We run an engineering course for pupils aged 12 to 18, who learn to program on something that reacts to them.
We need a desk companion robot: an upright box with a screen for a face and a moving arm on each side.

1. Volume is 30 a year. It is a cheap product, paid from class budgets.
2. The body may be up to 90 mm wide, 65 mm deep and 115 mm high, and the robot up to 135 mm wide over the arms. Mass is up to 250 g.
3. The face is a colour picture of at least 50 x 35 mm. When it is dark, the screen's frame and wiring should not show.
4. The arms swing fore and aft independently, from 15° behind hanging to 130° forward, at 150°/s or faster. They carry nothing.
5. It notices a touch on top of its head, with no button or opening there.
6. A 15 N pat straight down anywhere on the flat of the head neither tips nor breaks it. An arm survives 30 N pressed inward at its tip.
7. A pupil may hold an arm still while a program drives it, or turn it by hand when the power is off.
8. It takes 5 V and at most 9 W through a USB-C lead, which we supply. Plug grips measure up to 12.35 x 6.5 mm. Programs load through the same lead with the robot closed.
9. One switch stops all motion within half a second, whatever the program does.
10. It is used in dry classrooms at 10 to 30 °C.
11. Staff can open it and change a failed arm drive with a screwdriver.
12. The maker is a small prototype workshop with printers for several plastics, a laser cutter, a mill, a lathe and an electronics bench. Outside suppliers offer moulding, casting, sheet metal, rubber parts and circuit boards.

The designer's answer:

**What pupils will do to it**

The arms weigh about 10 g each, with their centre some 20 mm from the shoulder. Holding one level takes 0.010 × 9.81 × 0.02 = 0.002 N m, so lifting is no problem. Hands are. The tip hangs 38.5 mm below the shoulder axis, so 30 N pressed inward there makes 30 × 38.5 = 1,155 N mm. That moment sizes the shoulder. The 15 N pat sizes the roof and the footprint.

**A tall shell on a shallow tray**

I could split the body into front and back halves, but the seam would run down both sides and through the shoulder holes. Instead a shell, closed at the top, drops over a tray with the seam 19 mm above the desk. The tray carries the main board and both drives. The shell carries only the face and the touch sensor.

The body is 80 x 56 x 102 mm with 2 mm walls. Taking the roof as a strip 52 wide over its 52 mm depth, the pat gives 15 × 52 / 4 = 195 N mm on 34.7 mm³, or 5.6 MPa, which is low for PLA with its 50 MPa or so.

The feet sit in the corners, 33.5 and 21.5 mm from the middle, and put the tipping lines at about 36.4 and 24.4 mm. The roof's flat ends at 36.6 and 24.6 mm. The worst place is a corner of the flat, about 0.5 mm outside the foot. A pat there tips with 15 × 0.5 = 8 N mm, while the robot's 1.9 N weight holds it down with far more. No ballast is needed.

**A face that fits between the walls**

A ready-made 2.8 inch display module is about 86 mm long. With 0.5 mm of room at each end and two walls it needs a 91 mm body, over the limit. The bare panel is 69.2 x 50 mm. I tape it to a board of our own, 74 x 50 mm, which fits the 76 mm inside width. This costs one more made board.

The window is 58 x 41 mm. Behind it lies 1 mm of smoked acrylic, meant to hide the dark panel. A 3 mm foam frame follows, squeezed to 2 mm by the display. An H-shaped retainer slides up rails behind the display, and a wedge at its tips closes the foam. The foam's push holds the retainer until the base stands under it, so the face needs no screws.

**Two servos back to back**

One motor on a cross shaft would be cheaper, but the arms must move independently. Two micro servos of the 13 g class fit in line. Each takes 15.9 + 13.8 = 29.7 mm along the axis, so the pair with a 2.6 mm gap is 62 mm long.

Metal gears suit arms that are turned by hand. Stall torque is 0.18 N m. I count on 0.06 N m lasting, thirty times the holding load. At the tip, stall is only 0.18 / 0.0385 = 4.7 N.

The software range is the 15° back to 130° forward asked for, 145° of the servo's 180°. The middle of the servo's travel is set at 57.5° forward. The spline has 21 teeth. Because the count is odd, turning the double horn half round in its pocket gives half-tooth steps of 8.6°. The worst error is 4.3°, inside the 17.5° spare at each end.

**Keeping the grip off the servo shaft**

With the arm straight on the shaft, the 4.8 mm shaft would pass the grip moment to its 4 mm collar: 6 × 1,155 / (4.8 × 4²) = 90 MPa, too much for plastic. So each shoulder has a carrier with its own bearing. The hub's 12.8 mm neck runs greased in a reamed 13 mm bore over 8.2 mm. Pressure falls to 6 × 1,155 / (12.8 × 8.2²) = 8 MPa. The neck bears fully only after tilting by 0.2 / 8.2, or 1.4°, and the servo's shaft must give that much. If a sample doesn't, the bore's play must shrink. The servo's collar sits in a drilled seat in line with that bore. The 30 N push itself still goes along the shaft and pulls on the servo's two ear screws, because the neck meets the bore's step only after 0.4 mm.

The moment then goes down the carrier's leg, 7 x 16.5 mm. With the arm hanging, the leg's worst section is just under the barrel, 27 mm above the load: 30 × 27 / 135 = 6 MPa. With the arm 130° forward, the load is 56 mm above the leg's foot: 30 × 56 / 135 = 12 MPa, and 30 × 56 / 3.7 = 454 N on the two screws there. Whether their seats in the base bear that is to be worked out; a foot reaching further inward would ease it. The barrel's two side walls are only 1.75 mm thick and are to be tested. The leg stands in a 2 mm pocket of the base, which is open inward, so two screws from below hold it against the push. The shell has a 14 mm hole, which the neck passes clear.

There is no slip clutch, so an arm forced past the end of the servo's travel could break the servo. A lug on the hub, 6 mm wide and reaching 9.5 mm from the axis, meets the shell first. It swings in an arc cut beside the hole, which ends at 19° back and 134° forward. The lug's corners lie 10 mm from the axis, and the arc is cut to 10.8 mm or more all the way. That 0.8 mm is more than the 0.5 mm of play reckoned below, so the corners do not catch before the stop. The servo's own ends lie (180 - 153) / 2 = 13.5° beyond, and still 13.5 - 8.6 = 4.9° after the worst fit of a replacement servo. Play in shell, carrier and neck can shift a stop by 0.5 mm, or 3.6° at 7.9 mm from the axis. That is less than the 4.9° outside it and the 4° inside it. If a pupil forces the tip with 30 N, the lug presses on the wall with 1,155 / 7.9 = 146 N over 5.7 mm², or 26 MPa.

**From hub to fingertip**

The hub is a wedge that leans the arm outward by 9°. Its peg, 12.5 x 8 mm, carries the upper arm and sees at most 1,155 / 128 = 9 MPa. One screw from behind holds the arm. Under the grip the arm levers on the hub's lower edge and puts about 100 N on that screw, or 25 MPa on the 2 mm of plastic under its head.

The elbow does not move. A glued peg of 11 x 4.8 mm joins the two blocks and leaves a 0.6 mm groove. It bends with 30 × 28.7 = 861 N mm on 42 mm³, or 20 MPa. It is printed lying, so this stress runs along the layers. In the upper arm it is glued only 5 mm deep, where the same moment puts 861 / 4.8 = 179 N on 55 mm² of glue, or 3.3 MPa.

**Printing thirty sets**

Moulds for this many shapes cannot pay at 30 a year. All housing and arm pieces are filament-printed PLA. The carriers are PETG, because they sit against the warm servo and run against a PLA neck. The shell prints on its roof, so rails and screw pilots stand upright. Bearing bores are reamed after printing. Lens and gasket are laser-cut, and the three boards are made and assembled as FR4 panels.

**Power, touch and the stop switch**

Two stalled servos draw 2 × 0.8 A × 5 V = 8 W. Controller, display and touch sensor draw another 0.15 A, or 0.75 W, making 8.75 W.

The slide switch is rated 0.1 A, so it cannot carry the servos' 1.6 A. It works a MOSFET in their supply, which no program can override. A second, 8-pin controller on the main board reads each servo's current. After 0.4 A for 0.5 s it turns the MOSFET off for 5 s, so a stalled servo averages 4 × 0.5 / 5.5 = 0.4 W. One held just under 0.4 A isn't cut off and takes 0.4 × 5 = 2 W throughout, so the limiter must also act on a lower current that lasts longer. Its program is fixed and the USB lead does not reach it. In the pupils' program the limit could get lost, and a held servo would take 4 W for as long as it is held.

Touch is sensed by a copper pad taped under the 2 mm roof. The USB data pair goes to the controller, and its boot button is reached with a pin through a 2 mm hole.

**Leads that let the head come off**

No wire crosses a shoulder. The servo leads stay with the base. Eight display wires and three touch wires are tied to the right carrier's mast. They run on for 105 to 120 mm, so the head can lie beside the base. When it is closed, the slack hangs above the seam.

**Assembly and repair**

1. Load the current limiter's program and screw the main board into the base.
2. Screw the servos into their carriers, fix these from below, and plug in and centre the servos.
3. Fit touch board, lens, gasket, display and retainer in the shell.
4. Plug in and tie the head's leads, lower the head and drive four screws.
5. Add the feet. Bond the horns into the hubs, then fit hubs and arms from outside.

To open it, arms and hubs come off first, because their necks pass through the shell. A replacement servo meets a horn that is already bonded, so the error can reach 8.6°. That is inside the 17.5° spare, so the whole range stays once the arm's trim is loaded anew.

**Check against the brief**

- Volume: met, with no tooling. Cost: not costed; parts and hours must be priced before release.
- Size: met. The body is 80 wide, 57.4 deep with the switch lever, and 102 high; over the arms it is 120. The limits are 90, 65, 115 and 135.
- Mass: estimated at 190 g; to be weighed.
- Face: met, 57.6 x 41 mm visible against 50 x 35 asked. How well the smoked lens hides the dark panel is to be tested.
- Arm travel and speed: met, 15° back to 130° forward at a commanded 180°/s, against 150 asked; such servos reach about 600°/s unloaded. The tips clear the desk by 8 mm.
- Touch through the roof: to be tested.
- Pat: roof strength and stability are met by calculation on the flat. Over a corner, one foot takes nearly all of the 15 N, which is to be tested. With the robot's weight it can be 15 + 1.9 = 16.9 N, or 1.7 kg, too much for a foot rated 1 kg, so the feet are rated 2 kg. A push on the sloping border could still tip the robot.
- 30 N on an arm: calculated stresses reach 25 MPa at the arm screw and 20 MPa at the elbow, whose short glue joint is a weak spot; to be tested, with a wider peg if it opens. The pull on the carrier's screws with the arm raised is still open.
- Held arm: designed for 0.4 W on average in a stalled servo, whatever the pupils' program does, but up to 2 W in one held more lightly until the limiter's program is changed; warming to be tested.
- Arm turned by hand: met between the stops at 19° back and 134° forward, which hub and shell reach before the servo's own ends, even after a servo is replaced. Forcing the tip against a stop with 30 N gives 26 MPa by calculation; to be tested.
- Power: 8.75 W calculated with both servos stalled. The margin is thin and servos vary, so this is to be tested; a pair that draws over 1.65 A needs a current limit in its supply. On a computer's port the program must move one arm at a time. Even that can draw 0.95 A, and a USB 2.0 port owes only 0.5 A, so the main board must read the port's rating and keep the arms still on a weak one.
- Plug and closed loading: met, with 0.5 mm round the largest grip.
- Stop: designed for 0.2 s; to be tested.
- Classroom use: suits PLA, which softens near 60 °C, in dry rooms at 30 °C.
- Repair: met with a screwdriver only if the spare servo matches the lot its carrier was printed for and is supplied with its lead shortened and our plug crimped on. The tie on the head's leads must be cut to take the head right away.

Servos of this class differ by some tenths between makers, so each lot is measured before carriers are printed.

design.py (build123d, millimetres) builds the pieces and their assembly, and ends with product, the parts list, where each made piece names the folder of its shop programs. Its other words: bodies: what moves as one, the first standing still; joins: how the copies of a body hold; joints: a tree, each at 0 in the pose drawn; holds_by: the pair that keeps a setting, or hand, or load; cables: drawn only; order: each copy with the way it comes from, and how far; show: about six seconds of the product at work; in_place: wound, tied or threaded where it sits; yearly: how many are made in a year; spec: the ratings, loads, sizes and flows of such a product; drives: what moves each axis; tools: tool points with their payload. Part 1 of 2:

FILE: design.py
"""Desk companion robot: a printed box with an LCD face, a touch pad under its roof and two servo arms."""
from math import cos, radians, sin

from build123d import *


# Housing
WIDTH, DEPTH, HEIGHT = 80, 56, 102
SEAM, UNDERSIDE = 19, 1  # heights above the desk
WALL, FLOOR = 2, 3
CORNER, ROOF_EDGE = 2.4, 1.4  # chamfers of the room; the wall follows them, with round blends outside
BOTTOM_EDGE, SEAM_EDGE = 1.4, 0.2
ROOM_X, ROOM_Y, CEILING, FLOOR_TOP = WIDTH / 2 - WALL, DEPTH / 2 - WALL, HEIGHT - WALL, UNDERSIDE + FLOOR
WINDOW_W, WINDOW_H, WINDOW_R, WINDOW_Z, WINDOW_BEVEL, WINDOW_BLEND = 58, 41, 2.5, 74.5, 1.5, 1
PLAY, BOARD_PLAY, LEAD_IN = 0.2, 0.5, 0.5  # a side round printed pieces, a side round boards and lens, chamfer at a mouth
RIB, FRAME_R, BRIDGE = 1.6, 4, 0.4  # ribs, inside corners of the frames, a bridging step
LIP_T, LIP_H = 1.2, 3
CASE_FRONT_X, CASE_FRONT_Y, CASE_X, CASE_REAR_Y = 25, -23.2, 34.5, 12.5  # two screws in the front wall, two in the side walls
CASE_SCREWS = [(side * x, y) for x, y in ((CASE_FRONT_X, CASE_FRONT_Y), (CASE_X, CASE_REAR_Y)) for side in (1, -1)]
CASE_SCREW_D, CASE_SCREW_L, CASE_PILOT, CASE_HOLE, CASE_BORE, CASE_GRIP = 2.5, 12, 2, 2.8, 5.4, 4
CASE_PILOT_DEEP = CASE_SCREW_L - CASE_GRIP + 1
BOSS_W, BOSS_H, POST_W = 5.2, 11, 7.4  # bosses of the shell, posts of the base
SMALL_SCREW_D, SMALL_PILOT, EAR_SCREW_L, BOARD_SCREW_L = 2, 1.6, 8, 6
FOOT_D, FOOT_H, FOOT_X, FOOT_Y = 8, 2.2, 33.5, 21.5  # in the corners, so that a pat on the roof falls between them

# Face: lens, gasket, display and retainer, from the front wall inward
LENS_W, LENS_H, LENS_T, LENS_R = 66, 47, 1, 1.5
GASKET_T, GASKET_SQUEEZE, GASKET_WEB_X, GASKET_WEB_Z = 3, 1, 3.5, 2.5  # soft foam, squeezed by a third
GLASS_W, GLASS_T, GLASS_SHIFT = 69.2, 2.4, 2  # the standard 2.8 inch panel with its tape; the driver's ledge lies at the +x end
LCD_W, LCD_H, LCD_BOARD_T = 74, 50, 1.6  # the board that carries the panel
LCD_SOCKET_AT, RIBBON_SOCKET_AT, RIBBON_SLOT_X = (8, 12), (-14, 0), -25  # on that board, seen from behind
RIBBON_WAYS, RIBBON_PITCH, RIBBON_T, RIBBON_SLOT_W, RIBBON_SLOT_L = 18, 0.5, 0.3, 2, 24
RIBBON_SOCKET_L, RIBBON_SOCKET_W, RIBBON_SOCKET_H, RIBBON_MOUTH = 13.1, 5.6, 2, 4.4  # MOUTH: from the footprint's origin
RETAINER_T, RETAINER_BAR, RETAINER_LEDGE, RETAINER_WEDGE = 3, 8, 3, 6
RAIL_W = 5
LENS_Y = -ROOM_Y
GLASS_Y = LENS_Y + LENS_T + GASKET_T - GASKET_SQUEEZE
RETAINER_Y = GLASS_Y + GLASS_T + LCD_BOARD_T
RAIL_Y = RETAINER_Y + RETAINER_T
GUIDE_X = LCD_W / 2 + BOARD_PLAY
PASS_Y = (CASE_FRONT_Y + BOSS_W / 2 + RAIL_Y - GLASS_T - LCD_BOARD_T) / 2  # lens and display go in between the front bosses and the rails

# Shoulders and arms
SHOULDER_Y, SHOULDER_Z = -5.5, 48.5
LEFT_SWING, RIGHT_SWING, LEAN = 6, 2, 9  # forward of hanging, and outward
SWING_BACK, SWING_FORWARD = 15, 130  # within the servo's 180, which the horn sets in steps of half a tooth
STOP_BACK, STOP_FORWARD = SWING_BACK + 4, SWING_FORWARD + 4  # where the hub's lug meets the shell, before the servo's own ends
STOP_W, STOP_L, STOP_R, STOP_ROOM = 6, 2.6, 9.5, 1.3  # the lug: L from the hub's face into the wall, R from the axis, ROOM past its tip, which leaves 0.8 past its corners
HUB_GAP, HUB_D, HUB_H, HUB_T, HUB_R = 0.8, 15, 17.5, 4, 1.5  # HUB_T: on the axis
UPPER_D, UPPER_L, UPPER_T, UPPER_TOP = 21, 20, 8.4, 9.5  # UPPER_TOP: above the axis
FORE_D, FORE_L, FORE_T = 23, 28.5, 10
ELBOW_GAP = 0.6  # a groove; the elbow does not move
ARM_CHAMFER, ARM_BLEND = 0.7, 1
JOURNAL_BORE, JOURNAL_PLAY, JOURNAL_EDGE = 13, 0.2, 0.3  # the hub's neck runs greased in the carrier's reamed bore
NECK_D, SHOULDER_HOLE, HUB_WEB = JOURNAL_BORE - JOURNAL_PLAY, 14, 1.6  # the neck passes the wall clear
PEG_W, PEG_H, PEG_L = 12.5, 8, 6.4
ARM_SCREW_L, ARM_SCREW_AT, ARM_SCREW_GRIP, ARM_SCREW_BORE = 8, 3.8, 2, 4.4  # from behind into the peg; AT: off the hub's face
ELBOW_W, ELBOW_T, ELBOW_UP, ELBOW_DOWN, GLUE_GAP = 11, 4.8, 5, 12, 0.2
HUB_X = WIDTH / 2 + HUB_GAP
ARM_SEAT = Plane((HUB_T, 0, 0), x_dir=(0, 1, 0), z_dir=(cos(radians(LEAN)), 0, sin(radians(LEAN))))  # the hub's leaning face

# Micro servo of the MG90S class with its horn; z = 0 under the ears, the long end toward -x
SERVO_L, SERVO_W, SERVO_UP, SERVO_DOWN, SERVO_AXIS = 22.8, 12.2, 6.8, 15.9, 6.1
EAR_SPAN, EAR_T, EAR_PITCH, EAR_HOLE = 32.3, 2.5, 27.8, 2
COLLAR_D, COLLAR_H, GEAR_COVER_D, GEAR_COVER_AT = 11.6, 4, 5.6, 6.6
SPLINE_D, SPLINE_H, SPLINE_TEETH, SPLINE_THREAD = 4.8, 3, 21, 4
SERVO_LEAD_Z, SERVO_WIRE = 4 - SERVO_DOWN, 1.1
HORN_HUB, HORN_CAP, HORN_W, HORN_T, HORN_SPAN, HORN_R = 7.2, 1.2, 4, 1.5, 10, 1
HORN_SCREW_D, HORN_SCREW_L, HORN_SEAT = 2, 6, 7.3  # HORN_SEAT centres the horn in the neck
SERVO_MID = SERVO_AXIS - SERVO_L / 2
SPLINE_TOP = SERVO_UP + COLLAR_H + SPLINE_H
SERVO_GAP = 2.6  # between the two cases, which stand back to back
EAR_X = SERVO_GAP / 2 + SERVO_DOWN
HORN_X = EAR_X + SPLINE_TOP + HORN_CAP

# Servo carrier, one a side: a leg on the base, and a barrel that centres the servo by its collar and bears the hub
CARRIER_X, CARRIER_W, CARRIER_LEG, CARRIER_SUNK = ROOM_X - 0.5, 16.5, 7, 2  # SUNK: into the base's pocket
BARREL_H, EAR_POST_W, EAR_POST_H, SERVO_PLAY = 23, 7, 5, 0.25
COLLAR_SEAT, NECK_END_PLAY, CARRIER_PITCH = 11.7, 0.4, 9  # PITCH: of the two screws in the leg
CARRIER_FOOT = SEAM - CARRIER_SUNK
CARRIER_SCREWS = [(side * CASE_X, SHOULDER_Y + end * CARRIER_PITCH / 2) for side in (1, -1) for end in (1, -1)]
BARREL_X = EAR_X + SERVO_UP + 2 * SERVO_PLAY
JOURNAL_X = EAR_X + SERVO_UP + COLLAR_H + JOURNAL_EDGE
NECK_X = JOURNAL_X + NECK_END_PLAY
EAR_HOLES = [end * EAR_PITCH / 2 - SERVO_MID for end in (-1, 1)]  # above the axis
SERVO_LEAD_X = EAR_X + SERVO_LEAD_Z

# Main board, with the places of its larger parts
BOARD_W, BOARD_FRONT, BOARD_REAR, BOARD_T, BOARD_R, BOARD_Z = 60, -19, ROOM_Y - BOARD_PLAY, 1.6, 1.5, 12  # its plugs stand above the base's rim
BOARD_SCREWS = [(side * 26.5, y) for y in (-16, 22) for side in (1, -1)]
BOARD_HOLE, BOARD_POST, BOARD_REST_X = 2.2, 5.6, 5
BOARD_TOP = BOARD_Z + BOARD_T
PICO_AT, PICO_L, PICO_W, PICO_T = (0, -1), 51, 21, 1
USB_AT, USB_W, USB_H, USB_L = (-17.5, 22.8), 8.94, 3.2, 7.35  # USB Type-C receptacle
USB_LEGS = [((side * 4.32, y), slot) for y, slot in ((-3.1, 1.7), (1.08, 1.4)) for side in (1, -1)]
USB_PEGS, USB_PEG_HOLE = [(side * 2.89, -2.6) for side in (1, -1)], 0.65
USB_GRIP_W, USB_GRIP_H = 12.35, 6.5  # the largest grip of a USB Type-C plug
SWITCH_AT, SWITCH_L, SWITCH_W, SWITCH_H, SWITCH_LEGS, SWITCH_PITCH = (17, 23.1), 8.6, 4.5, 4.4, 8.2, 2
LEVER_W, LEVER_H, LEVER_L, LEVER_TRAVEL = 2, 1.5, 4, 2
BOOT_AT, BOOT_UP, BOOT_HOLE = (-8, 23.3), 0.7, 2  # the boot button, pressed with a pin through the back wall
BULK_AT, BULK_PITCH = (-1.5, 21), 2.5
LEFT_SOCKET_AT, RIGHT_SOCKET_AT, DISPLAY_SOCKET_AT, SENSOR_SOCKET_AT = (22, 16.6), (8, 16.6), (6, -16.3), (-19, -15.2)

# Touch board: its pad lies under the middle of the roof, its parts at the -x end
TOUCH_W, TOUCH_D, TOUCH_T, TOUCH_X = 42, 24, 1, -7
TOUCH_SOCKET_AT = (-14.5, 5)

# JST wire connectors
XH = dict(pitch=2.5, ends=4.9, wide=5.75, high=7, pin=0.64, hole=0.95, plug=9.8)
PH = dict(pitch=2, ends=3.9, wide=4.5, high=6, pin=0.5, hole=0.75, plug=8)
SHROUD, SHROUD_FLOOR, SHROUD_SHIFT, KEY_W = 0.6, 1.5, 0.55, 2
CONTACT_GRIP = 0.04
SERVO_WAYS, DISPLAY_WAYS, SENSOR_WAYS, WIRE = 3, 8, 3, 1

# Cable tie, round the bar of a carrier's mast and the head's leads behind it
TIE_W, TIE_T, TIE_HEAD_L, TIE_HEAD_W, TIE_HEAD_H = 2.5, 1, 5, 4.7, 3.6
TIE_BAR, TIE_EYE, TIE_BUNDLE, TIE_BEHIND = 4, 3.5, 7.2, 3  # TIE_BEHIND: from the bar's front to the loop's middle
MAST_T, TIE_Z = 3, 77
TIE_X = EAR_X + EAR_T + TIE_BAR / 2

ON_FLOOR = (Align.CENTER, Align.CENTER, Align.MIN)
HANGING = (Align.CENTER, Align.CENTER, Align.MAX)


def block(xs, ys, zs, mode=Mode.ADD):
    """A box between two limits on each axis, as a feature of the piece being built."""
    with Locations(tuple(sum(span) / 2 for span in (xs, ys, zs))):
        Box(*(abs(b - a) for a, b in (xs, ys, zs)), mode=mode)


def outline(grow):
    """The room's plan, grown or shrunk all round."""
    with BuildSketch() as plan:
        Rectangle(2 * ROOM_X, 2 * ROOM_Y)
        chamfer(plan.vertices(), CORNER)
        if grow:
            offset(amount=grow, kind=Kind.ARC)
    return plan.sketch


def shell_room():
    with BuildPart() as room:
        extrude(outline(0), amount=CEILING)
        chamfer(room.edges().group_by(Axis.Z)[-1], ROOF_EDGE)
    return room.part


def make_shell():
    room = shell_room()
    with BuildPart() as shell:
        add(room)
        offset(amount=WALL, kind=Kind.ARC)
        split(bisect_by=Plane.XY.offset(SEAM), keep=Keep.TOP)
        chamfer(shell.edges().group_by(Axis.Z)[0], SEAM_EDGE)
        add(room, mode=Mode.SUBTRACT)

        # window with its bevelled rim
        front = Plane((0, -DEPTH / 2, WINDOW_Z), x_dir=(1, 0, 0), z_dir=(0, -1, 0))
        with BuildSketch(front):
            RectangleRounded(WINDOW_W, WINDOW_H, WINDOW_R)
        extrude(amount=-WALL, mode=Mode.SUBTRACT)
        chamfer(shell.faces().filter_by(Axis.Y).sort_by(Axis.Y)[0].inner_wires()[0].edges(), WINDOW_BEVEL)
        fillet(shell.faces().filter_by(Axis.Y).sort_by(Axis.Y)[0].inner_wires()[0].edges(), WINDOW_BLEND)

        # frame that places the lens, frame that places the touch board
        with BuildSketch(front.offset(-WALL)):
            with Locations((0, RIB / 2)):
                Rectangle(LENS_W + 2 * RIB, LENS_H + RIB)
            Rectangle(LENS_W + 2 * BOARD_PLAY, LENS_H + 2 * BOARD_PLAY, mode=Mode.SUBTRACT)
        extrude(amount=-LENS_T)
        with BuildSketch(Plane.XY.offset(CEILING)):
            with Locations((TOUCH_X, 0)):
                Rectangle(TOUCH_W + 2 * (BOARD_PLAY + LIP_T), TOUCH_D + 2 * (BOARD_PLAY + LIP_T))
                Rectangle(TOUCH_W + 2 * BOARD_PLAY, TOUCH_D + 2 * BOARD_PLAY, mode=Mode.SUBTRACT)
        extrude(amount=-TOUCH_T)

        for side in (1, -1):
            wall_x = side * ROOM_X
            # rail behind the retainer, and guide for the display's edge
            block((side * (ROOM_X - RAIL_W), wall_x), (RAIL_Y, RAIL_Y + RIB), (SEAM, CEILING))
            with BuildSketch(Plane.XZ.offset(-RAIL_Y)):
                low = WINDOW_Z - LCD_H / 2
                Polygon((wall_x, low - 3), (wall_x, CEILING), (side * GUIDE_X, CEILING), (side * GUIDE_X, low), align=None)
            extrude(amount=RAIL_Y - GLASS_Y - 1, dir=(0, -1, 0))

            # screw bosses, which run out into the side wall and into the front wall
            for plane, wall, inner in ((Plane.XZ.offset(-CASE_REAR_Y), wall_x, side * (CASE_X - BOSS_W / 2)),
                                       (Plane.YZ.offset(side * CASE_FRONT_X), -ROOM_Y, CASE_FRONT_Y + BOSS_W / 2)):
                with BuildSketch(plane):
                    Polygon((inner, SEAM), (wall, SEAM), (wall, SEAM + 2 * BOSS_H), (inner, SEAM + BOSS_H), align=None)
                extrude(amount=BOSS_W / 2, both=True)

        with Locations(Plane.XY.offset(SEAM)):
            with Locations(*[Location(at, (180, 0, 0)) for at in CASE_SCREWS]):
                CounterSinkHole(CASE_PILOT / 2, CASE_PILOT / 2 + 0.3, CASE_PILOT_DEEP, 90)

        # shoulder holes, each with an arc in which the hub's lug swings between its stops; the arms cover nearly all of it
        uncut = [90 + STOP_BACK + k * (360 - STOP_BACK - STOP_FORWARD) / 3 for k in range(4)]  # directions, from stop to stop
        with BuildSketch(Plane.YZ):
            with Locations((SHOULDER_Y, SHOULDER_Z)):
                Circle(STOP_R + STOP_ROOM)
                Polygon((0, 0), *[(WIDTH * cos(radians(a)), WIDTH * sin(radians(a))) for a in uncut], align=None, mode=Mode.SUBTRACT)
                Circle(SHOULDER_HOLE / 2)
                with Locations(*[Location((0, 0, 0), (0, 0, a)) for a in (uncut[0], uncut[-1])]):
                    Rectangle(STOP_R + STOP_ROOM, STOP_W, align=(Align.MIN, Align.CENTER))
        extrude(amount=WIDTH, both=True, mode=Mode.SUBTRACT)
    return shell.part


def make_base():
    ledge, shelf_x, shelf_ys = PLAY + LIP_T, CASE_X - POST_W / 2, (RETAINER_Y - 1, CASE_REAR_Y + POST_W / 2)
    with BuildPart() as base:
        with BuildSketch(Plane.XY.offset(UNDERSIDE)):
            add(outline(WALL))
        extrude(amount=SEAM - UNDERSIDE)
        chamfer(base.edges().group_by(Axis.Z)[0], BOTTOM_EDGE)
        fillet(base.edges().group_by(Axis.Z)[2], WALL)
        chamfer(base.edges().group_by(Axis.Z)[-1], SEAM_EDGE)

        # lip that enters the shell, left out at the shelves and at the front bosses
        with BuildSketch(Plane.XY.offset(SEAM)):
            add(outline(-PLAY))
        extrude(amount=LIP_H)
        chamfer(base.edges().group_by(Axis.Z)[-1], LEAD_IN)
        posts = [(side * CASE_FRONT_X - POST_W / 2, side * CASE_FRONT_X + POST_W / 2) for side in (1, -1)]
        for side, xs in zip((1, -1), posts):
            block((side * shelf_x, side * WIDTH / 2), shelf_ys, (SEAM, SEAM + LIP_H), Mode.SUBTRACT)
            block(xs, (-DEPTH / 2, CASE_FRONT_Y), (SEAM, SEAM + LIP_H), Mode.SUBTRACT)

        # the room, which narrows to carry the lip, except at the back, where the board drops in
        slope_z = SEAM - 2 * ledge
        with BuildSketch(Plane.XY.offset(FLOOR_TOP)):
            add(outline(0))
        extrude(amount=slope_z - FLOOR_TOP, mode=Mode.SUBTRACT)
        with BuildSketch(Plane.XY.offset(slope_z)):
            add(outline(0))
        extrude(amount=2 * ledge, taper=30, mode=Mode.SUBTRACT)
        with BuildSketch(Plane.XY.offset(slope_z)):
            add(outline(-ledge))
        extrude(amount=2 * ledge + LIP_H, mode=Mode.SUBTRACT)
        block((-shelf_x, shelf_x), (0, ROOM_Y), (FLOOR_TOP, SEAM + LIP_H), Mode.SUBTRACT)

        # front posts, and a shelf a side for retainer, carrier and rear screw, with the pocket that places the carrier
        for side, xs in zip((1, -1), posts):
            block(xs, (-ROOM_Y, CASE_FRONT_Y + POST_W / 2), (FLOOR_TOP, SEAM))
            block((side * shelf_x, side * ROOM_X), shelf_ys, (FLOOR_TOP, SEAM))
            pocket = CARRIER_W / 2 + PLAY
            block((side * shelf_x, side * (CARRIER_X + PLAY)), (SHOULDER_Y - pocket, SHOULDER_Y + pocket), (CARRIER_FOOT, SEAM), Mode.SUBTRACT)
        for screws, top in ((CASE_SCREWS, SEAM), (CARRIER_SCREWS, CARRIER_FOOT)):
            with Locations(*[Location((x, y, UNDERSIDE), (180, 0, 0)) for x, y in screws]):
                CounterBoreHole(CASE_HOLE / 2, CASE_BORE / 2, top - CASE_GRIP - UNDERSIDE)
            with Locations(*[(x, y, top - CASE_GRIP) for x, y in screws]):  # two steps that bridge each counterbore
                Box(CASE_HOLE, 0.85 * CASE_BORE, BRIDGE, align=ON_FLOOR, mode=Mode.SUBTRACT)
                Box(CASE_HOLE, CASE_HOLE, 2 * BRIDGE, align=ON_FLOOR, mode=Mode.SUBTRACT)

        # posts of the main board, and a rest under its rear edge
        with Locations(*[(x, y, BOARD_Z) for x, y in BOARD_SCREWS]):
            Cylinder(BOARD_POST / 2, BOARD_Z - FLOOR_TOP, align=HANGING)
            CounterSinkHole(SMALL_PILOT / 2, SMALL_PILOT / 2 + 0.2, BOARD_SCREW_L - BOARD_T + LEAD_IN, 90)
        block((BOARD_REST_X - RIB / 2, BOARD_REST_X + RIB / 2), (BOARD_REAR - 3, ROOM_Y), (FLOOR_TOP, BOARD_Z))

        # notches, open to the rim, for the USB Type-C plug's grip and the switch's lever; pinhole for the boot button
        with BuildSketch(Plane((0, DEPTH / 2, BOARD_TOP), x_dir=(1, 0, 0), z_dir=(0, -1, 0))):
            for x, wide, low, r in ((USB_AT[0], USB_GRIP_W, (USB_H - USB_GRIP_H) / 2, 2), (SWITCH_AT[0], LEVER_W + LEVER_TRAVEL, (SWITCH_H - LEVER_H) / 2, 0.5)):
                with Locations((x, low - BOARD_PLAY)):
                    RectangleRounded(wide + 2 * BOARD_PLAY, SEAM, r, align=(Align.CENTER, Align.MIN))
            with Locations((BOOT_AT[0], BOOT_UP)):
                Circle(BOOT_HOLE / 2)
        extrude(amount=WALL, mode=Mode.SUBTRACT)

        # recesses for the feet
        with Locations(Plane.XY.offset(FOOT_H)):
            with GridLocations(2 * FOOT_X, 2 * FOOT_Y, 2, 2):
                Cylinder(FOOT_D / 2 + PLAY, FOOT_H, align=HANGING, mode=Mode.SUBTRACT)
    return base.part


def make_lens():
    with BuildPart() as lens:
        with BuildSketch():
            RectangleRounded(LENS_W, LENS_H, LENS_R)
        extrude(amount=LENS_T)
    return lens.part


def make_gasket():
    with BuildPart() as gasket:
        with BuildSketch():
            RectangleRounded(LENS_W, LENS_H, LENS_R)
            RectangleRounded(LENS_W - 2 * GASKET_WEB_X, LENS_H - 2 * GASKET_WEB_Z, LENS_R, mode=Mode.SUBTRACT)
        extrude(amount=GASKET_T)
    return gasket.part


def make_retainer():
    """An H that slides up behind the display and presses it into the gasket, whose push holds it until the base carries it. z = 0 on the rails, y = 0 on the base."""
    wide, high, shelf = 2 * (GUIDE_X - PLAY), WINDOW_Z + LCD_H / 2 - 1 - SEAM, WINDOW_Z - LCD_H / 2 - SEAM
    with BuildPart() as retainer:
        Box(wide, high, RETAINER_T, align=(Align.CENTER, Align.MIN, Align.MIN))
        tip = retainer.faces().sort_by(Axis.Z)[-1]
        chamfer(tip.edges().sort_by(Axis.Y)[-1], RETAINER_WEDGE, GASKET_SQUEEZE + 2 * PLAY, reference=tip)  # wedge that squeezes the gasket
        chamfer(retainer.edges().filter_by(Axis.Z).group_by(Axis.Y)[-1], 2 * LEAD_IN)
        with BuildSketch():
            with Locations((0, shelf + RETAINER_BAR / 2 + high / 2), (0, shelf - RETAINER_BAR / 2 - high / 2)):
                RectangleRounded(wide - 2 * RETAINER_BAR, high, FRAME_R)
        extrude(amount=RETAINER_T, mode=Mode.SUBTRACT)
        with Locations((0, shelf, RETAINER_T)):  # ledge under the display, which passes between the shell's front bosses
            Box(2 * (CASE_FRONT_X - BOSS_W), RETAINER_T, RETAINER_LEDGE, align=(Align.CENTER, Align.MAX, Align.MIN))
    return retainer.part


def make_carrier():
    """The origin lies on the shoulder axis amid the body, x outward; the servo goes in from the inside."""
    outside, ear_top = Plane.YZ.offset(CARRIER_X), EAR_X + EAR_T
    foot, tie, post_top = CARRIER_FOOT - SHOULDER_Z, TIE_Z - SHOULDER_Z, EAR_HOLES[1] + EAR_POST_H / 2
    with BuildPart() as carrier:
        # leg, barrel, posts under the servo's ears, and mast
        block((CARRIER_X - CARRIER_LEG, CARRIER_X), (-CARRIER_W / 2, CARRIER_W / 2), (foot, 0))
        chamfer(carrier.edges().group_by(Axis.Z)[0], JOURNAL_EDGE)
        with BuildSketch(outside) as barrel:
            Rectangle(CARRIER_W, BARREL_H)
            fillet(barrel.vertices().group_by(Axis.Y)[-1], FRAME_R)
        extrude(amount=BARREL_X - CARRIER_X)
        block((ear_top, CARRIER_X), (-EAR_POST_W / 2, EAR_POST_W / 2), (-BARREL_H / 2, post_top))
        block((ear_top, BARREL_X), (-CARRIER_W / 2, CARRIER_W / 2), (-SERVO_AXIS - SERVO_PLAY, SERVO_L - SERVO_AXIS + SERVO_PLAY), Mode.SUBTRACT)
        block((ear_top, CARRIER_X), (-MAST_T / 2, MAST_T / 2), (post_top, tie + TIE_EYE / 2 + MAST_T))
        with Locations((ear_top + TIE_BAR + TIE_EYE / 2, 0, tie)):
            Box(TIE_EYE, MAST_T, TIE_EYE, mode=Mode.SUBTRACT)

        # the journal and, in line with it, the seat of the servo's collar, with room for its gear cover
        with BuildSketch():
            bore, seat, edge = JOURNAL_BORE / 2, COLLAR_SEAT / 2, JOURNAL_EDGE
            Polygon((BARREL_X, 0), (CARRIER_X, 0), (CARRIER_X, bore + edge), (CARRIER_X - edge, bore), (JOURNAL_X, bore),
                    (JOURNAL_X - bore + seat, seat), (BARREL_X + edge, seat), (BARREL_X, seat + edge), align=None)
        revolve(axis=Axis.X, mode=Mode.SUBTRACT)
        with BuildSketch(Plane.YZ.offset(BARREL_X)):
            with Locations((0, GEAR_COVER_AT)):
                Circle(GEAR_COVER_D / 2 + SERVO_PLAY)
        extrude(amount=JOURNAL_X - BARREL_X, mode=Mode.SUBTRACT)

        # pilots of the ear screws and of the screws from the base
        with Locations(*[Location((ear_top, 0, z), (0, -90, 0)) for z in EAR_HOLES]):
            CounterSinkHole(SMALL_PILOT / 2, SMALL_PILOT / 2 + 0.2, EAR_SCREW_L - EAR_T + 1, 90)
        with Locations(*[Location((CASE_X, end * CARRIER_PITCH / 2, foot), (180, 0, 0)) for end in (1, -1)]):
            CounterSinkHole(CASE_PILOT / 2, CASE_PILOT / 2 + 0.3, CASE_PILOT_DEEP, 90)
    return carrier.part


def arm_screw_seat(side, grip):
    """On the arm screw's axis, grip behind the peg, z toward the back; in the upper arm's coordinates."""
    return Pos(side * (PEG_W / 2 + grip), 0, ARM_SCREW_AT) * Rot(Y=90 * side)


def make_hub():
    """The wedge that leans the arm out. x = 0 on the face toward the wall; the neck is the shoulder's journal and takes the horn, the peg the upper arm."""
    horn_top = HORN_X - HUB_X
    with BuildPart() as hub:
        with BuildSketch(Plane.YZ):
            RectangleRounded(HUB_D, HUB_H, HUB_R)
        extrude(amount=2 * HUB_T)
        split(bisect_by=ARM_SEAT, keep=Keep.BOTTOM)

        # peg, with the arm screw's pilot in both ends so that the hub serves either side
        with BuildSketch(ARM_SEAT):
            Rectangle(PEG_W, PEG_H)
        extrude(amount=PEG_L)
        chamfer(hub.faces().filter_by(ARM_SEAT).sort_by(Axis.X)[-1].edges(), LEAD_IN)
        with Locations(*[Location(ARM_SEAT) * arm_screw_seat(side, 0) for side in (1, -1)]):
            CounterSinkHole(SMALL_PILOT / 2, SMALL_PILOT / 2 + 0.2, PEG_W / 2, 90)

        # neck with the pocket in which the horn is bedded, and the horn screw's seat
        with BuildSketch(Plane.YZ):
            Circle(NECK_D / 2)
        extrude(amount=NECK_X - HUB_X)
        chamfer(hub.faces().sort_by(Axis.X)[0].edges(), JOURNAL_EDGE)
        block((-STOP_L, 0), (-STOP_W / 2, STOP_W / 2), (0, STOP_R))  # lug that meets the shell at both ends of the swing
        with BuildSketch(Plane.YZ.offset(horn_top)):
            RectangleRounded(HORN_SPAN + GLUE_GAP, HORN_W + GLUE_GAP, HORN_R)
            Circle(HORN_SEAT / 2)
        extrude(amount=NECK_X - HORN_X, mode=Mode.SUBTRACT)
        mouth = HUB_T + PEG_L + 1
        with Locations(Plane.YZ.offset(mouth)):
            CounterBoreHole(HORN_SCREW_D / 2 + PLAY, HORN_SCREW_D + 0.3, mouth - horn_top - HUB_WEB)
    return hub.part


def arm_block(deep, long, thick):
    """A block with all its edges chamfered and blended, centred on the origin."""
    with BuildPart() as blank:
        Box(deep - 2 * ARM_BLEND, long - 2 * ARM_BLEND, thick - 2 * ARM_BLEND)
        chamfer(blank.edges(), ARM_CHAMFER)
        offset(amount=ARM_BLEND, kind=Kind.ARC)
    return blank.part


def make_left_upper_arm():
    """z = 0 on the hub, y up along the arm, x toward the back, the origin on the hub's peg."""
    outside = arm_block(UPPER_D, UPPER_L, UPPER_T)
    elbow = Plane((0, UPPER_TOP - UPPER_L, UPPER_T / 2), x_dir=(1, 0, 0), z_dir=(0, -1, 0))
    with BuildPart() as arm:
        with Locations((0, UPPER_TOP - UPPER_L / 2, UPPER_T / 2)):
            add(outside)
        with Locations((-PLAY, 0, 0)):  # socket, whose rear wall the screw draws onto the hub's peg
            Box(PEG_W + 2 * PLAY, PEG_H + 2 * PLAY, PEG_L + 2 * PLAY, align=ON_FLOOR, mode=Mode.SUBTRACT)
        chamfer(arm.faces().filter_by(Axis.Z).sort_by(Axis.Z)[0].inner_wires()[0].edges(), LEAD_IN)
        rear_wall = (UPPER_D - PEG_W) / 2
        with Locations(arm_screw_seat(1, rear_wall)):
            CounterBoreHole(SMALL_SCREW_D / 2 + PLAY, ARM_SCREW_BORE / 2, rear_wall - ARM_SCREW_GRIP, UPPER_D / 2)
        with Locations(elbow):  # socket for the elbow peg
            Box(ELBOW_W + 2 * GLUE_GAP, ELBOW_T + 2 * GLUE_GAP, ELBOW_UP, align=HANGING, mode=Mode.SUBTRACT)
    return arm.part


def make_right_upper_arm():
    left = make_left_upper_arm()
    with BuildPart() as arm:
        mirror(left, about=Plane.YZ)
    return arm.part


def make_elbow_peg():
    """Bottoms in both sockets and so sets the groove. y = 0 at the upper arm's lower face."""
    with BuildPart() as peg:
        with Locations((0, ELBOW_UP, 0)):
            Box(ELBOW_W, ELBOW_UP + ELBOW_GAP + ELBOW_DOWN, ELBOW_T, align=(Align.CENTER, Align.MAX, Align.CENTER))
        ends = peg.edges().group_by(Axis.Y)
        chamfer(ends[0] + ends[-1], LEAD_IN)
    return peg.part


def make_forearm():
    """y = 0 at the elbow."""
    outside = arm_block(FORE_D, FORE_L, FORE_T)
    with BuildPart() as arm:
        with Locations((0, -FORE_L / 2, 0)):
            add(outside)
        Box(ELBOW_W + 2 * GLUE_GAP, ELBOW_DOWN, ELBOW_T + 2 * GLUE_GAP, align=(Align.CENTER, Align.MAX, Align.CENTER), mode=Mode.SUBTRACT)
    return arm.part


def make_main_board():
    with BuildPart() as board:
        with BuildSketch():
            with Locations((0, (BOARD_FRONT + BOARD_REAR) / 2)):
                RectangleRounded(BOARD_W, BOARD_REAR - BOARD_FRONT, BOARD_R)
            with Locations(*BOARD_SCREWS):
                Circle(BOARD_HOLE / 2, mode=Mode.SUBTRACT)
            rows = [(SWITCH_AT, SWITCH_PITCH, 0, 3, 1, 0.9), (SWITCH_AT, SWITCH_LEGS, 0, 2, 1, 1.5), (BULK_AT, 0, BULK_PITCH, 1, 2, 0.8)]
            rows += [(at, kind["pitch"], 0, ways, 1, kind["hole"]) for at, kind, ways in (
                (LEFT_SOCKET_AT, XH, SERVO_WAYS), (RIGHT_SOCKET_AT, XH, SERVO_WAYS), (DISPLAY_SOCKET_AT, PH, DISPLAY_WAYS), (SENSOR_SOCKET_AT, PH, SENSOR_WAYS))]
            for at, *grid, hole in rows:
                with Locations(at):
                    with GridLocations(*grid):
                        Circle(hole / 2, mode=Mode.SUBTRACT)
            with Locations(USB_AT):
                for at, slot in USB_LEGS:
                    with Locations(at):
                        SlotOverall(slot, 0.6, rotation=90, mode=Mode.SUBTRACT)
                with Locations(*USB_PEGS):
                    Circle(USB_PEG_HOLE / 2, mode=Mode.SUBTRACT)
        extrude(amount=BOARD_T)
    return board.part


def make_lcd_board():
    """The panel is taped to its underside; the ribbon comes through the slot."""
    with BuildPart() as board:
        with BuildSketch():
            RectangleRounded(LCD_W, LCD_H, BOARD_R)
            with Locations((RIBBON_SLOT_X, 0)):
                SlotOverall(RIBBON_SLOT_L, RIBBON_SLOT_W, rotation=90, mode=Mode.SUBTRACT)
        extrude(amount=LCD_BOARD_T)
    return board.part


def make_touch_board():
    with BuildPart() as board:
        with BuildSketch():
            RectangleRounded(TOUCH_W, TOUCH_D, BOARD_R)
        extrude(amount=TOUCH_T)
    return board.part


# Bought parts: their outsides only, each in its main material

def make_servo_case():
    with BuildPart() as case:
        block((SERVO_AXIS - SERVO_L, SERVO_AXIS), (-SERVO_W / 2, SERVO_W / 2), (-SERVO_DOWN, SERVO_UP))
        fillet(case.edges().filter_by(Axis.Z), 0.6)
        for z in (3.6, -10.2):  # seams between lid, middle and floor
            with BuildSketch(Plane.XY.offset(z)):
                with Locations((SERVO_MID, 0)):
                    Rectangle(SERVO_L + 1, SERVO_W + 1)
                    Rectangle(SERVO_L - 0.5, SERVO_W - 0.5, mode=Mode.SUBTRACT)
            extrude(amount=0.25, mode=Mode.SUBTRACT)
        with BuildSketch():
            with Locations((SERVO_MID, 0)):
                RectangleRounded(EAR_SPAN, SERVO_W, 1)
                with GridLocations(EAR_PITCH, 0, 2, 1):
                    Circle(EAR_HOLE / 2, mode=Mode.SUBTRACT)
        extrude(amount=EAR_T)
        with BuildSketch(Plane.XY.offset(SERVO_UP)):
            Circle(COLLAR_D / 2)
            with Locations((-GEAR_COVER_AT, 0)):
                Circle(GEAR_COVER_D / 2)
        extrude(amount=COLLAR_H)
        with Locations((0, 0, SERVO_UP + COLLAR_H)):
            Hole(SPLINE_D / 2 + 0.05, COLLAR_H)
    return case.part


def spline(grow):
    """The 21-tooth spline of a micro servo, 4.8 across."""
    with BuildSketch() as teeth:
        Circle(SPLINE_D / 2 + grow)
        with PolarLocations(SPLINE_D / 2, SPLINE_TEETH):
            Rectangle(0.5 - 2 * grow, 0.3 - 2 * grow, mode=Mode.SUBTRACT)
    return teeth.sketch


def make_servo_output():
    with BuildPart() as output:
        with Locations((0, 0, SERVO_UP)):
            Cylinder(SPLINE_D / 2, COLLAR_H, align=ON_FLOOR)
        with BuildSketch(Plane.XY.offset(SPLINE_TOP)):
            add(spline(0))
        extrude(amount=-SPLINE_H)
        with Locations((0, 0, SPLINE_TOP)):
            Hole(HORN_SCREW_D / 2, SPLINE_THREAD)
    return output.part


def make_horn():
    with BuildPart() as horn:
        with Locations((0, 0, SPLINE_TOP + HORN_CAP)):
            Cylinder(HORN_HUB / 2, HORN_CAP + SPLINE_H - 0.5, align=HANGING)
        with BuildSketch(Plane.XY.offset(SPLINE_TOP + HORN_CAP)):
            RectangleRounded(HORN_W, HORN_SPAN, HORN_R)
        extrude(amount=-HORN_T)
        with BuildSketch(Plane.XY.offset(SPLINE_TOP)):
            add(spline(0.02))
        extrude(amount=-SPLINE_H, mode=Mode.SUBTRACT)
        with Locations((0, 0, SPLINE_TOP + HORN_CAP)):
            Hole(HORN_SCREW_D / 2 + 0.15)
    return horn.part


def make_lcd_glass():
    with BuildPart() as glass:
        with Locations((GLASS_SHIFT, 0, 0)):
            Box(GLASS_W, LCD_H, GLASS_T, align=HANGING)
    return glass.part


def make_ribbon_socket():
    """Flip-lock socket for the panel's ribbon, its mouth toward -x."""
    with BuildPart() as socket:
        with Locations((-RIBBON_MOUTH, 0, 0)):
            Box(RIBBON_SOCKET_W, RIBBON_SOCKET_L, RIBBON_SOCKET_H, align=(Align.MIN, Align.CENTER, Align.MIN))
            with Locations((0, 0, RIBBON_SOCKET_H / 2)):
                Box(RIBBON_SOCKET_W, (RIBBON_WAYS + 1) * RIBBON_PITCH, 2 * RIBBON_T, mode=Mode.SUBTRACT)
    return socket.part


def make_controller():
    """Raspberry Pi Pico, soldered flat on the main board; its own USB socket, toward -x, stays unused."""
    with BuildPart() as pico:
        Box(PICO_L, PICO_W, PICO_T, align=ON_FLOOR)
        for x, y, size in ((0, 0, (7, 7, 0.9)), (-PICO_L / 2 + 1.5, 0, (5.6, 8, 2.6)), (-13, -3.5, (4.2, 3.2, 2.5))):  # chip, socket, button
            with Locations((x, y, PICO_T)):
                Box(*size, align=ON_FLOOR)
    return pico.part


def make_usb_socket():
    """USB Type-C receptacle, its mouth toward +y."""
    mouth = Plane((0, USB_L / 2, USB_H / 2), x_dir=(1, 0, 0), z_dir=(0, -1, 0))
    with BuildPart() as socket:
        with BuildSketch(mouth):
            RectangleRounded(USB_W, USB_H, 1.3)
        extrude(amount=USB_L)
        with Locations(*[(x, y, USB_H / 2) for (x, y), _ in USB_LEGS]):
            Box(0.3, 0.8, USB_H / 2 + 1, align=HANGING)
        with BuildSketch(mouth):
            RectangleRounded(8.34, 2.56, 1)
            Rectangle(6.69, 0.7, mode=Mode.SUBTRACT)
        extrude(amount=6.2, mode=Mode.SUBTRACT)
    return socket.part


def make_switch_body():
    """Right-angle slide switch, its lever toward +y."""
    with BuildPart() as body:
        Box(SWITCH_L, SWITCH_W, SWITCH_H, align=ON_FLOOR)
        with Locations((0, SWITCH_W / 2, SWITCH_H / 2)):
            Box(LEVER_W + LEVER_TRAVEL, 2, LEVER_H + 0.1, mode=Mode.SUBTRACT)
        with GridLocations(SWITCH_PITCH, 0, 3, 1):
            Box(0.6, 0.4, 3, align=HANGING)
        with GridLocations(SWITCH_LEGS, 0, 2, 1):
            Box(0.3, 1.1, 3, align=HANGING)
    return body.part


def make_switch_lever():
    with BuildPart() as lever:
        with Locations((LEVER_TRAVEL / 2, SWITCH_W / 2 - 0.95, SWITCH_H / 2)):
            Box(LEVER_W, LEVER_L + 0.95, LEVER_H, align=(Align.CENTER, Align.MIN, Align.CENTER))
    return lever.part


def jst_socket(kind, ways, tail):
    """A shrouded header, keyed by a slot in its +y wall; the origin lies amid the pins on the board."""
    long = (ways - 1) * kind["pitch"] + kind["ends"]
    with BuildPart() as socket:
        with Locations((0, -SHROUD_SHIFT, 0)):
            Box(long, kind["wide"], kind["high"], align=ON_FLOOR)
            with Locations((0, 0, SHROUD_FLOOR)):
                Box(long - 2 * SHROUD, kind["wide"] - 2 * SHROUD, kind["high"], align=ON_FLOOR, mode=Mode.SUBTRACT)
                Box(KEY_W, kind["wide"], kind["high"], align=(Align.CENTER, Align.MIN, Align.MIN), mode=Mode.SUBTRACT)
        with Locations((0, 0, -tail)):
            with GridLocations(kind["pitch"], 0, ways, 1):
                Box(kind["pin"], kind["pin"], tail + kind["high"] - 1, align=ON_FLOOR)
    return socket.part


def jst_plug(kind, ways):
    """The crimp housing, drawn where it sits in its socket."""
    long = (ways - 1) * kind["pitch"] + kind["ends"]
    with BuildPart() as plug:
        with Locations((0, -SHROUD_SHIFT, SHROUD_FLOOR)):
            Box(long - 2 * SHROUD, kind["wide"] - 2 * SHROUD, kind["plug"] - SHROUD_FLOOR, align=ON_FLOOR)
            Box(KEY_W - 0.2, kind["wide"] / 2, kind["plug"] - SHROUD_FLOOR, align=(Align.CENTER, Align.MIN, Align.MIN))
        with Locations((0, -SHROUD_SHIFT, kind["plug"])):  # flange for the fingers
            Box(long, kind["wide"], 1, align=HANGING)
        with GridLocations(kind["pitch"], 0, ways, 1):
            Box(kind["pin"] - CONTACT_GRIP, kind["pin"] - CONTACT_GRIP, kind["high"], align=ON_FLOOR, mode=Mode.SUBTRACT)
    return plug.part


def make_servo_socket():
    return jst_socket(XH, SERVO_WAYS, 3.4)


def make_display_socket():
    return jst_socket(PH, DISPLAY_WAYS, 3.4)


def make_sensor_socket():
    return jst_socket(PH, SENSOR_WAYS, 3.4)


def make_lcd_socket():
    return jst_socket(PH, DISPLAY_WAYS, 0)


def make_touch_socket():
    return jst_socket(PH, SENSOR_WAYS, 0)


def make_servo_plug():
    return jst_plug(XH, SERVO_WAYS)


def make_display_plug():
    return jst_plug(PH, DISPLAY_WAYS)


def make_sensor_plug():
    return jst_plug(PH, SENSOR_WAYS)


def pan_screw(d, long, head_d, head_h, point):
    """A pan head screw with a cross recess; z = 0 under the head."""
    with BuildPart() as screw:
        Cylinder(head_d / 2, head_h, align=ON_FLOOR)
        fillet(screw.edges().group_by(Axis.Z)[-1], head_h / 2)
        Cylinder(d / 2, long - point, align=HANGING)
        with Locations((0, 0, -long)):
            Cone(max(d / 2 - point, d / 10), d / 2, point, align=ON_FLOOR)
        with Locations((0, 0, head_h)):
            with PolarLocations(0, 2, angular_range=180):
                Box(head_d / 2, d / 4, head_h / 2, align=HANGING, mode=Mode.SUBTRACT)
    return screw.part


def make_case_screw():
    return pan_screw(CASE_SCREW_D, CASE_SCREW_L, 4.8, 2.05, 2)


def small_screw(long):
    return pan_screw(SMALL_SCREW_D, long, 3.8, 1.65, 1.6)


def make_ear_screw():
    return small_screw(EAR_SCREW_L)


def make_arm_screw():
    return small_screw(ARM_SCREW_L)


def make_board_screw():
    return small_screw(BOARD_SCREW_L)


def make_horn_screw():
    return pan_screw(HORN_SCREW_D, HORN_SCREW_L, 4, 1.6, 0.25)


def make_cable_tie():
    """Closed round y, its tail cut flush with the head."""
    r = TIE_BUNDLE / 2
    with BuildPart() as tie:
        with Locations((-r - TIE_T / 2, 0, -r - TIE_HEAD_H / 2)):
            Box(TIE_HEAD_L, TIE_HEAD_W, TIE_HEAD_H)
            fillet(tie.edges().filter_by(Axis.Z), TIE_HEAD_L / 5)
            fillet(tie.faces().sort_by(Axis.Z)[0].edges(), TIE_T / 3)
            Box(2 * TIE_T, TIE_W + 0.6, TIE_HEAD_H, mode=Mode.SUBTRACT)
            Box(TIE_T, TIE_W, TIE_HEAD_H)
        with BuildSketch(Plane.XZ):
            for size, mode in ((r + TIE_T, Mode.ADD), (r, Mode.SUBTRACT)):
                Circle(size, mode=mode)
                Rectangle(size, size, align=(Align.MAX, Align.MAX), mode=mode)
        extrude(amount=TIE_W / 2, both=True)
    return tie.part


def make_foot():
    with BuildPart() as foot:
        Cone(FOOT_D / 2 - 0.5, FOOT_D / 2, FOOT_H, align=HANGING)
        fillet(foot.edges().group_by(Axis.Z)[0], 0.7)
    return foot.part


# Places

def shoulder(side, swing):
    """On the shoulder axis amid the body, x outward. side 1 is the robot's left."""
    return Pos(0, SHOULDER_Y, SHOULDER_Z) * Rot(X=-swing) * Rot(Z=90 - 90 * side)


def facing(y, z):
    """A flat piece that stands upright, its z toward the front."""
    return Pos(0, y, z) * Rot(X=90)


def on_board(at, turn=0):
    return Pos(*at, BOARD_TOP) * Rot(Z=turn)

SERVO_SEAT = Location(Plane((EAR_X, 0, 0), x_dir=(0, 0, -1), z_dir=(1, 0, 0)))
SERVOS = [shoulder(side, 0) * SERVO_SEAT for side in (1, -1)]
ARMS = [shoulder(1, LEFT_SWING), shoulder(-1, RIGHT_SWING)]
UPPER_ARM_SEAT = Pos(HUB_X, 0, 0) * Location(ARM_SEAT)
ARM_SCREWS = [arm * UPPER_ARM_SEAT * arm_screw_seat(side, ARM_SCREW_GRIP) for arm, side in zip(ARMS, (1, -1))]
ELBOW = UPPER_ARM_SEAT * Pos(0, UPPER_TOP - UPPER_L, UPPER_T / 2)
ARM_TIPS = [[round(v, 1) for v in (arm * ELBOW * Pos(0, -ELBOW_GAP - FORE_L, 0)).position] for arm in ARMS]
LCD_PLACE = Location(Plane((0, GLASS_Y + GLASS_T, WINDOW_Z), x_dir=(-1, 0, 0), z_dir=(0, 1, 0)))
TOUCH_PLACE = Pos(TOUCH_X, 0, CEILING) * Rot(X=180)
SERVO_SOCKETS = [on_board(LEFT_SOCKET_AT), on_board(RIGHT_SOCKET_AT)]
DISPLAY_SOCKETS = [on_board(DISPLAY_SOCKET_AT, 180), LCD_PLACE * Pos(*LCD_SOCKET_AT, LCD_BOARD_T)]
RIBBON_SOCKET = LCD_PLACE * Pos(*RIBBON_SOCKET_AT, LCD_BOARD_T)
SENSOR_SOCKETS = [on_board(SENSOR_SOCKET_AT), TOUCH_PLACE * Pos(*TOUCH_SOCKET_AT, TOUCH_T)]
TIE = Location(Plane((-TIE_X, SHOULDER_Y - MAST_T / 2 + TIE_BEHIND, TIE_Z), x_dir=(0, -1, 0), z_dir=(1, 0, 0)))

if __name__ == "__main__":
    servo_case, servo_output, horn, horn_screw = make_servo_case(), make_servo_output(), make_horn(), make_horn_screw()
    hub, arm_screw, elbow_peg, forearm, carrier = make_hub(), make_arm_screw(), make_elbow_peg(), make_forearm(), make_carrier()
    case_screw, ear_screw, board_screw, foot = make_case_screw(), make_ear_screw(), make_board_screw(), make_foot()
    servo_socket, servo_plug, display_plug, sensor_plug = make_servo_socket(), make_servo_plug(), make_display_plug(), make_sensor_plug()
    assembly = Compound(children=[
        Location() * make_base(),  # Base-1
        Location() * make_shell(),  # Shell-1
        facing(LENS_Y + LENS_T, WINDOW_Z) * make_lens(),  # Lens-1
        facing(LENS_Y + LENS_T + GASKET_T, WINDOW_Z) * make_gasket(),  # Gasket-1
        facing(GLASS_Y, WINDOW_Z) * make_lcd_glass(),  # LCD glass-1
        LCD_PLACE * make_lcd_board(),  # LCD board-1
        RIBBON_SOCKET * make_ribbon_socket(),  # Ribbon socket-1
        DISPLAY_SOCKETS[1] * make_lcd_socket(),  # LCD socket-1
        facing(RAIL_Y, SEAM) * make_retainer(),  # Display retainer-1
        *[shoulder(side, 0) * carrier for side in (1, -1)],  # Servo carrier
        *[servo * servo_case for servo in SERVOS],  # Servo case
        *[servo * Pos(-z, 0, 0) * Rot(X=180) * ear_screw for servo in SERVOS for z in EAR_HOLES],  # Ear screw
        *[arm * SERVO_SEAT * servo_output for arm in ARMS],  # Servo output
        *[arm * SERVO_SEAT * horn for arm in ARMS],  # Servo horn
        *[arm * Pos(HUB_X, 0, 0) * hub for arm in ARMS],  # Shoulder hub
        *[arm * Pos(HORN_X + HUB_WEB, 0, 0) * Rot(Y=90) * horn_screw for arm in ARMS],  # Horn screw, thread lock
        ARMS[0] * UPPER_ARM_SEAT * make_left_upper_arm(),  # Left upper arm-1
        ARMS[1] * UPPER_ARM_SEAT * make_right_upper_arm(),  # Right upper arm-1
        *[place * arm_screw for place in ARM_SCREWS],  # Arm screw
        *[arm * ELBOW * elbow_peg for arm in ARMS],  # Elbow peg
        *[arm * ELBOW * Pos(0, -ELBOW_GAP, 0) * forearm for arm in ARMS],  # Forearm
        Pos(0, 0, BOARD_Z) * make_main_board(),  # Main board-1
        *[on_board(at) * board_screw for at in BOARD_SCREWS],  # Board screw
        on_board(PICO_AT) * make_controller(),  # Controller-1
        on_board(USB_AT) * make_usb_socket(),  # USB socket-1
        on_board(SWITCH_AT) * make_switch_body(),  # Power switch-1
        on_board(SWITCH_AT) * make_switch_lever(),  # Switch lever-1
        *[place * servo_socket for place in SERVO_SOCKETS],  # Servo socket
        *[place * servo_plug for place in SERVO_SOCKETS],  # Servo plug
        DISPLAY_SOCKETS[0] * make_display_socket(),  # Display socket-1
        *[place * display_plug for place in DISPLAY_SOCKETS],  # Display plug
        TOUCH_PLACE * make_touch_board(),  # Touch board-1
        SENSOR_SOCKETS[0] * make_sensor_socket(),  # Sensor socket-1
        SENSOR_SOCKETS[1] * make_touch_socket(),  # Touch socket-1
        *[place * sensor_plug for place in SENSOR_SOCKETS],  # Sensor plug
        TIE * make_cable_tie(),  # Cable tie-1
        *[Pos(x, y, top - CASE_GRIP) * Rot(X=180) * case_screw for screws, top in ((CASE_SCREWS, SEAM), (CARRIER_SCREWS, CARRIER_FOOT)) for x, y in screws],  # Case screw
        *[Pos(x * FOOT_X, y * FOOT_Y, FOOT_H) * foot for x in (1, -1) for y in (1, -1)],  # Foot
    ])


# Leads. A way is a list of (point, direction, step from one wire to the next).
UP, DOWN, BACK, FORWARD = (0, 0, 1), (0, 0, -1), (0, 1, 0), (0, -1, 0)
LEAD_BEND, SERVO_RUN_Z, HEAD_RUN_Z, RISER_Y = 4, 35, 28, 2
FOLD_Y, FOLD_Z = 10, 52  # past the tie the head's leads are 105 to 120 long, so that it can lie beside the base; closed, they fold down to here


def lead(colours, d, way):
    middle = (len(colours) - 1) / 2
    return [{"d": d, "finish": f"{colour} plastic",
             "through": [["body", [round(v, 2) for v in Vector(point) + Vector(step) * (k - middle)], list(heading)] for point, heading, step in way]}
            for k, colour in enumerate(colours)]


def plug_end(place, kind):
    return tuple((place * Pos(0, 0, kind["plug"])).position)


def servo_lead(side, socket):
    """Down from the case, then back in an arch to its socket."""
    x, flat, fan, (end_x, end_y, end_z) = side * SERVO_LEAD_X, (SERVO_WIRE, 0, 0), (XH["pitch"], 0, 0), plug_end(socket, XH)
    return lead(("brown", "red", "orange"), SERVO_WIRE, [
        ((x, SHOULDER_Y, SHOULDER_Z - SERVO_AXIS), DOWN, (0, SERVO_WIRE, 0)), ((x, SHOULDER_Y + 7, SERVO_RUN_Z), BACK, flat),
        ((end_x, end_y, SERVO_RUN_Z - 7), DOWN, fan), ((end_x, end_y, end_z), DOWN, fan)])


def head_lead(colours, row, sockets, ways_off, into):
    """Over the controller, up behind the right servo to its row in the tie, then in an S to the head. ways_off: from the middle of both plugs; into: the way it enters the upper one."""
    flat, fan, r = (WIRE, 0, 0), (PH["pitch"], 0, 0), LEAD_BEND
    (x0, y0, z0), (x1, y1, z1) = (plug_end(Pos(ways_off * PH["pitch"], 0, 0) * socket, PH) for socket in sockets)
    run, riser, tied, arch = HEAD_RUN_Z - row * WIRE, RISER_Y + row * WIRE, SHOULDER_Y + MAST_T / 2 + (row + 0.5) * WIRE, TIE_Z + 2 * r - row * WIRE
    top = z1 - r * into[2]
    across = [((x, y0 + 2 * r, run), (-1, 0, 0), (0, WIRE, 0)) for x in (x0 - r, r - TIE_X) if x0 > 2 * r - TIE_X]
    return lead(colours, WIRE, [
        ((x0, y0, z0), UP, fan), ((x0, y0 + r, run), BACK, fan), *across, ((-TIE_X, riser - r, run), BACK, flat), ((-TIE_X, riser, run + r), UP, flat),
        ((-TIE_X, riser, TIE_Z - 3 * r), UP, flat), ((-TIE_X, tied, TIE_Z - TIE_W), UP, flat), ((-TIE_X, tied, TIE_Z + TIE_W), UP, flat),
        ((-TIE_X, (tied + FOLD_Y) / 2, arch), BACK, flat), ((-TIE_X, FOLD_Y - row * WIRE, TIE_Z + TIE_W), DOWN, flat),
        ((x1, FOLD_Y, FOLD_Z + r), DOWN, flat), ((x1, FOLD_Y + r, FOLD_Z), BACK, flat), ((x1, FOLD_Y + 2 * r, FOLD_Z + r), UP, flat),
        ((x1, FOLD_Y + 2 * r, top - r), UP, flat), ((x1, FOLD_Y + r, top), FORWARD, flat), ((x1, y1 + r, top), FORWARD, fan),
        ((x1, y1, z1), into, fan)])


def ribbon():
    """The panel's flat tail, from its back through the board's slot into its socket."""
    slot, mouth = (tuple(place.position) for place in (LCD_PLACE * Pos(RIBBON_SLOT_X, 0, 0), RIBBON_SOCKET * Pos(RIBBON_SOCKET_W / 2 - RIBBON_MOUTH, 0, RIBBON_SOCKET_H / 2)))
    inward, still = (-1, 0, 0), (0, 0, 0)
    return lead(("orange",), RIBBON_T, [(slot, BACK, still), ((slot[0] - RIBBON_SLOT_W, *mouth[1:]), inward, still), (mouth, inward, still)])


def copies(name, *numbers):
    return [f"{name}-{n}" for n in numbers]


def printed(folder, material="PLA"):
    return {"folder": folder, "material": material, "finish": "white plastic"}


def bought(name, material, finish, grams, **more):
    return {"bought": name, "material": material, "finish": finish, "grams": grams, **more}


UPPER_ARMS = {1: "Left upper arm-1", 2: "Right upper arm-1"}


def arm_pieces(n):
    return [f"{name}-{n}" for name in ("Servo output", "Servo horn", "Shoulder hub", "Horn screw, thread lock", "Arm screw", "Elbow peg", "Forearm")] + [UPPER_ARMS[n]]


def servo_steps(n, side):
    inside = [-side, 0, 0]
    return [{"group": f"shoulder {n}", "steps": [{"put": [f"Servo carrier-{n}"]},
                                                 {"put": [f"Servo case-{n}", f"Servo output-{n}"], "from": inside, "travel": 15},
                                                 {"put": copies("Ear screw", 2 * n - 1, 2 * n), "from": inside, "travel": 25}]},
            {"put": [f"@shoulder {n}"], "from": list(UP), "travel": 20},
            {"put": copies("Case screw", 2 * n + 3, 2 * n + 4), "from": list(DOWN), "travel": 30}]


def arm_steps(n, side):
    out = [side, 0, 0]
    seat = Plane(ARMS[n - 1] * UPPER_ARM_SEAT)
    normal, downward, rearward = ([round(v, 5) for v in way] for way in (seat.z_dir, -seat.y_dir, seat.x_dir * side))
    return [{"group": f"hub {n}", "steps": [{"put": [f"Shoulder hub-{n}"]}, {"put": [f"Servo horn-{n}"], "from": [-side, 0, 0], "travel": 10}]},
            {"put": [f"@hub {n}"], "from": out, "travel": 20},
            {"put": [f"Horn screw, thread lock-{n}"], "from": out, "travel": 30},
            {"group": f"arm {n}", "steps": [{"put": [UPPER_ARMS[n]]},
                                            {"put": [f"Elbow peg-{n}"], "from": downward, "travel": 10},
                                            {"put": [f"Forearm-{n}"], "from": downward, "travel": 16}]},
            {"put": [f"@arm {n}"], "from": normal, "travel": 15},
            {"put": [f"Arm screw-{n}"], "from": rearward, "travel": 15}]


SERVO = "hobby servo micro 13 g, metal gears, 0.18 N m, 5 V 0.8 A, with potentiometer and three-wire lead"
LCD = "bare TFT LCD display panel 2.8 inch, ILI9341, 320 x 240, 69.2 x 50, SPI on an 18-way 0.5 mm ribbon, 3.3 V 0.26 W"
SWITCH = "slide switch C&K OS102011MA1QN1, SPDT, right angle, 0.1 A"
SOLDERED = ["Controller-1", "USB socket-1", "Power switch-1", "Servo socket-1", "Servo socket-2", "Display socket-1", "Sensor socket-1"]
MATED = [("Servo plug-1", "Servo socket-1"), ("Servo plug-2", "Servo socket-2"), ("Display plug-1", "Display socket-1"), ("Display plug-2", "LCD socket-1"),
         ("Sensor plug-1", "Sensor socket-1"), ("Sensor plug-2", "Touch socket-1")]

product = {
    "name": "Desk companion robot with screen face",
    "yearly": 30,
    "pieces": {
        "Base": printed("base"),
        "Shell": printed("shell"),
        "Display retainer": printed("display_retainer"),
        "Servo carrier": printed("servo_carrier", "PETG"),  # bears the servo's warmth, and runs against the PLA hub
        "Shoulder hub": printed("shoulder_hub"),
        "Left upper arm": printed("left_upper_arm"),
        "Right upper arm": printed("right_upper_arm"),
        "Elbow peg": printed("elbow_peg"),
        "Forearm": printed("forearm"),
        "Lens": {"folder": "lens", "material": "acrylic", "finish": "#14181c plastic"},
        "Gasket": {"folder": "gasket", "material": "foam", "finish": "black foam"},  # at its free thickness, reaching into the glass that squeezes it
        "Main board": {"folder": "main_board", "material": "FR4", "finish": "green plastic"},
        "Touch board": {"folder": "touch_board", "material": "FR4", "finish": "green plastic"},
        "LCD board": {"folder": "lcd_board", "material": "FR4", "finish": "green plastic"},
        "Servo case": bought(SERVO, "PA6-GF30", "black plastic", 12.7),
        "Servo output": bought(SERVO, "brass", "brass", 0.69, threads=[
            {"male": False, "d": HORN_SCREW_D, "pitch": 0.4, "from": [0, 0, SPLINE_TOP], "to": [0, 0, SPLINE_TOP - SPLINE_THREAD]}]),
        "Servo horn": bought("nylon double horn for 21-tooth spline 4.8, arms cut back", "PA6", "white plastic", 0.2),  # trimmed by hand to the hub's pocket
        "LCD glass": bought(LCD, "glass", "black plastic", 16),  # its ribbon folds back within the thickness of its tape
        "Ribbon socket": bought("FPC socket Hirose FH12-18S-0.5SH, 18 ways at 0.5, 0.5 A", "PA6", "white plastic", 0.3),
        "LCD socket": bought("JST PH header B8B-PH-SM4-TB, 2 A", "PA6", "white plastic", 0.6),
        "Controller": bought("Raspberry Pi Pico microcontroller board, 5 V 0.2 W", "FR4", "green plastic", 3),
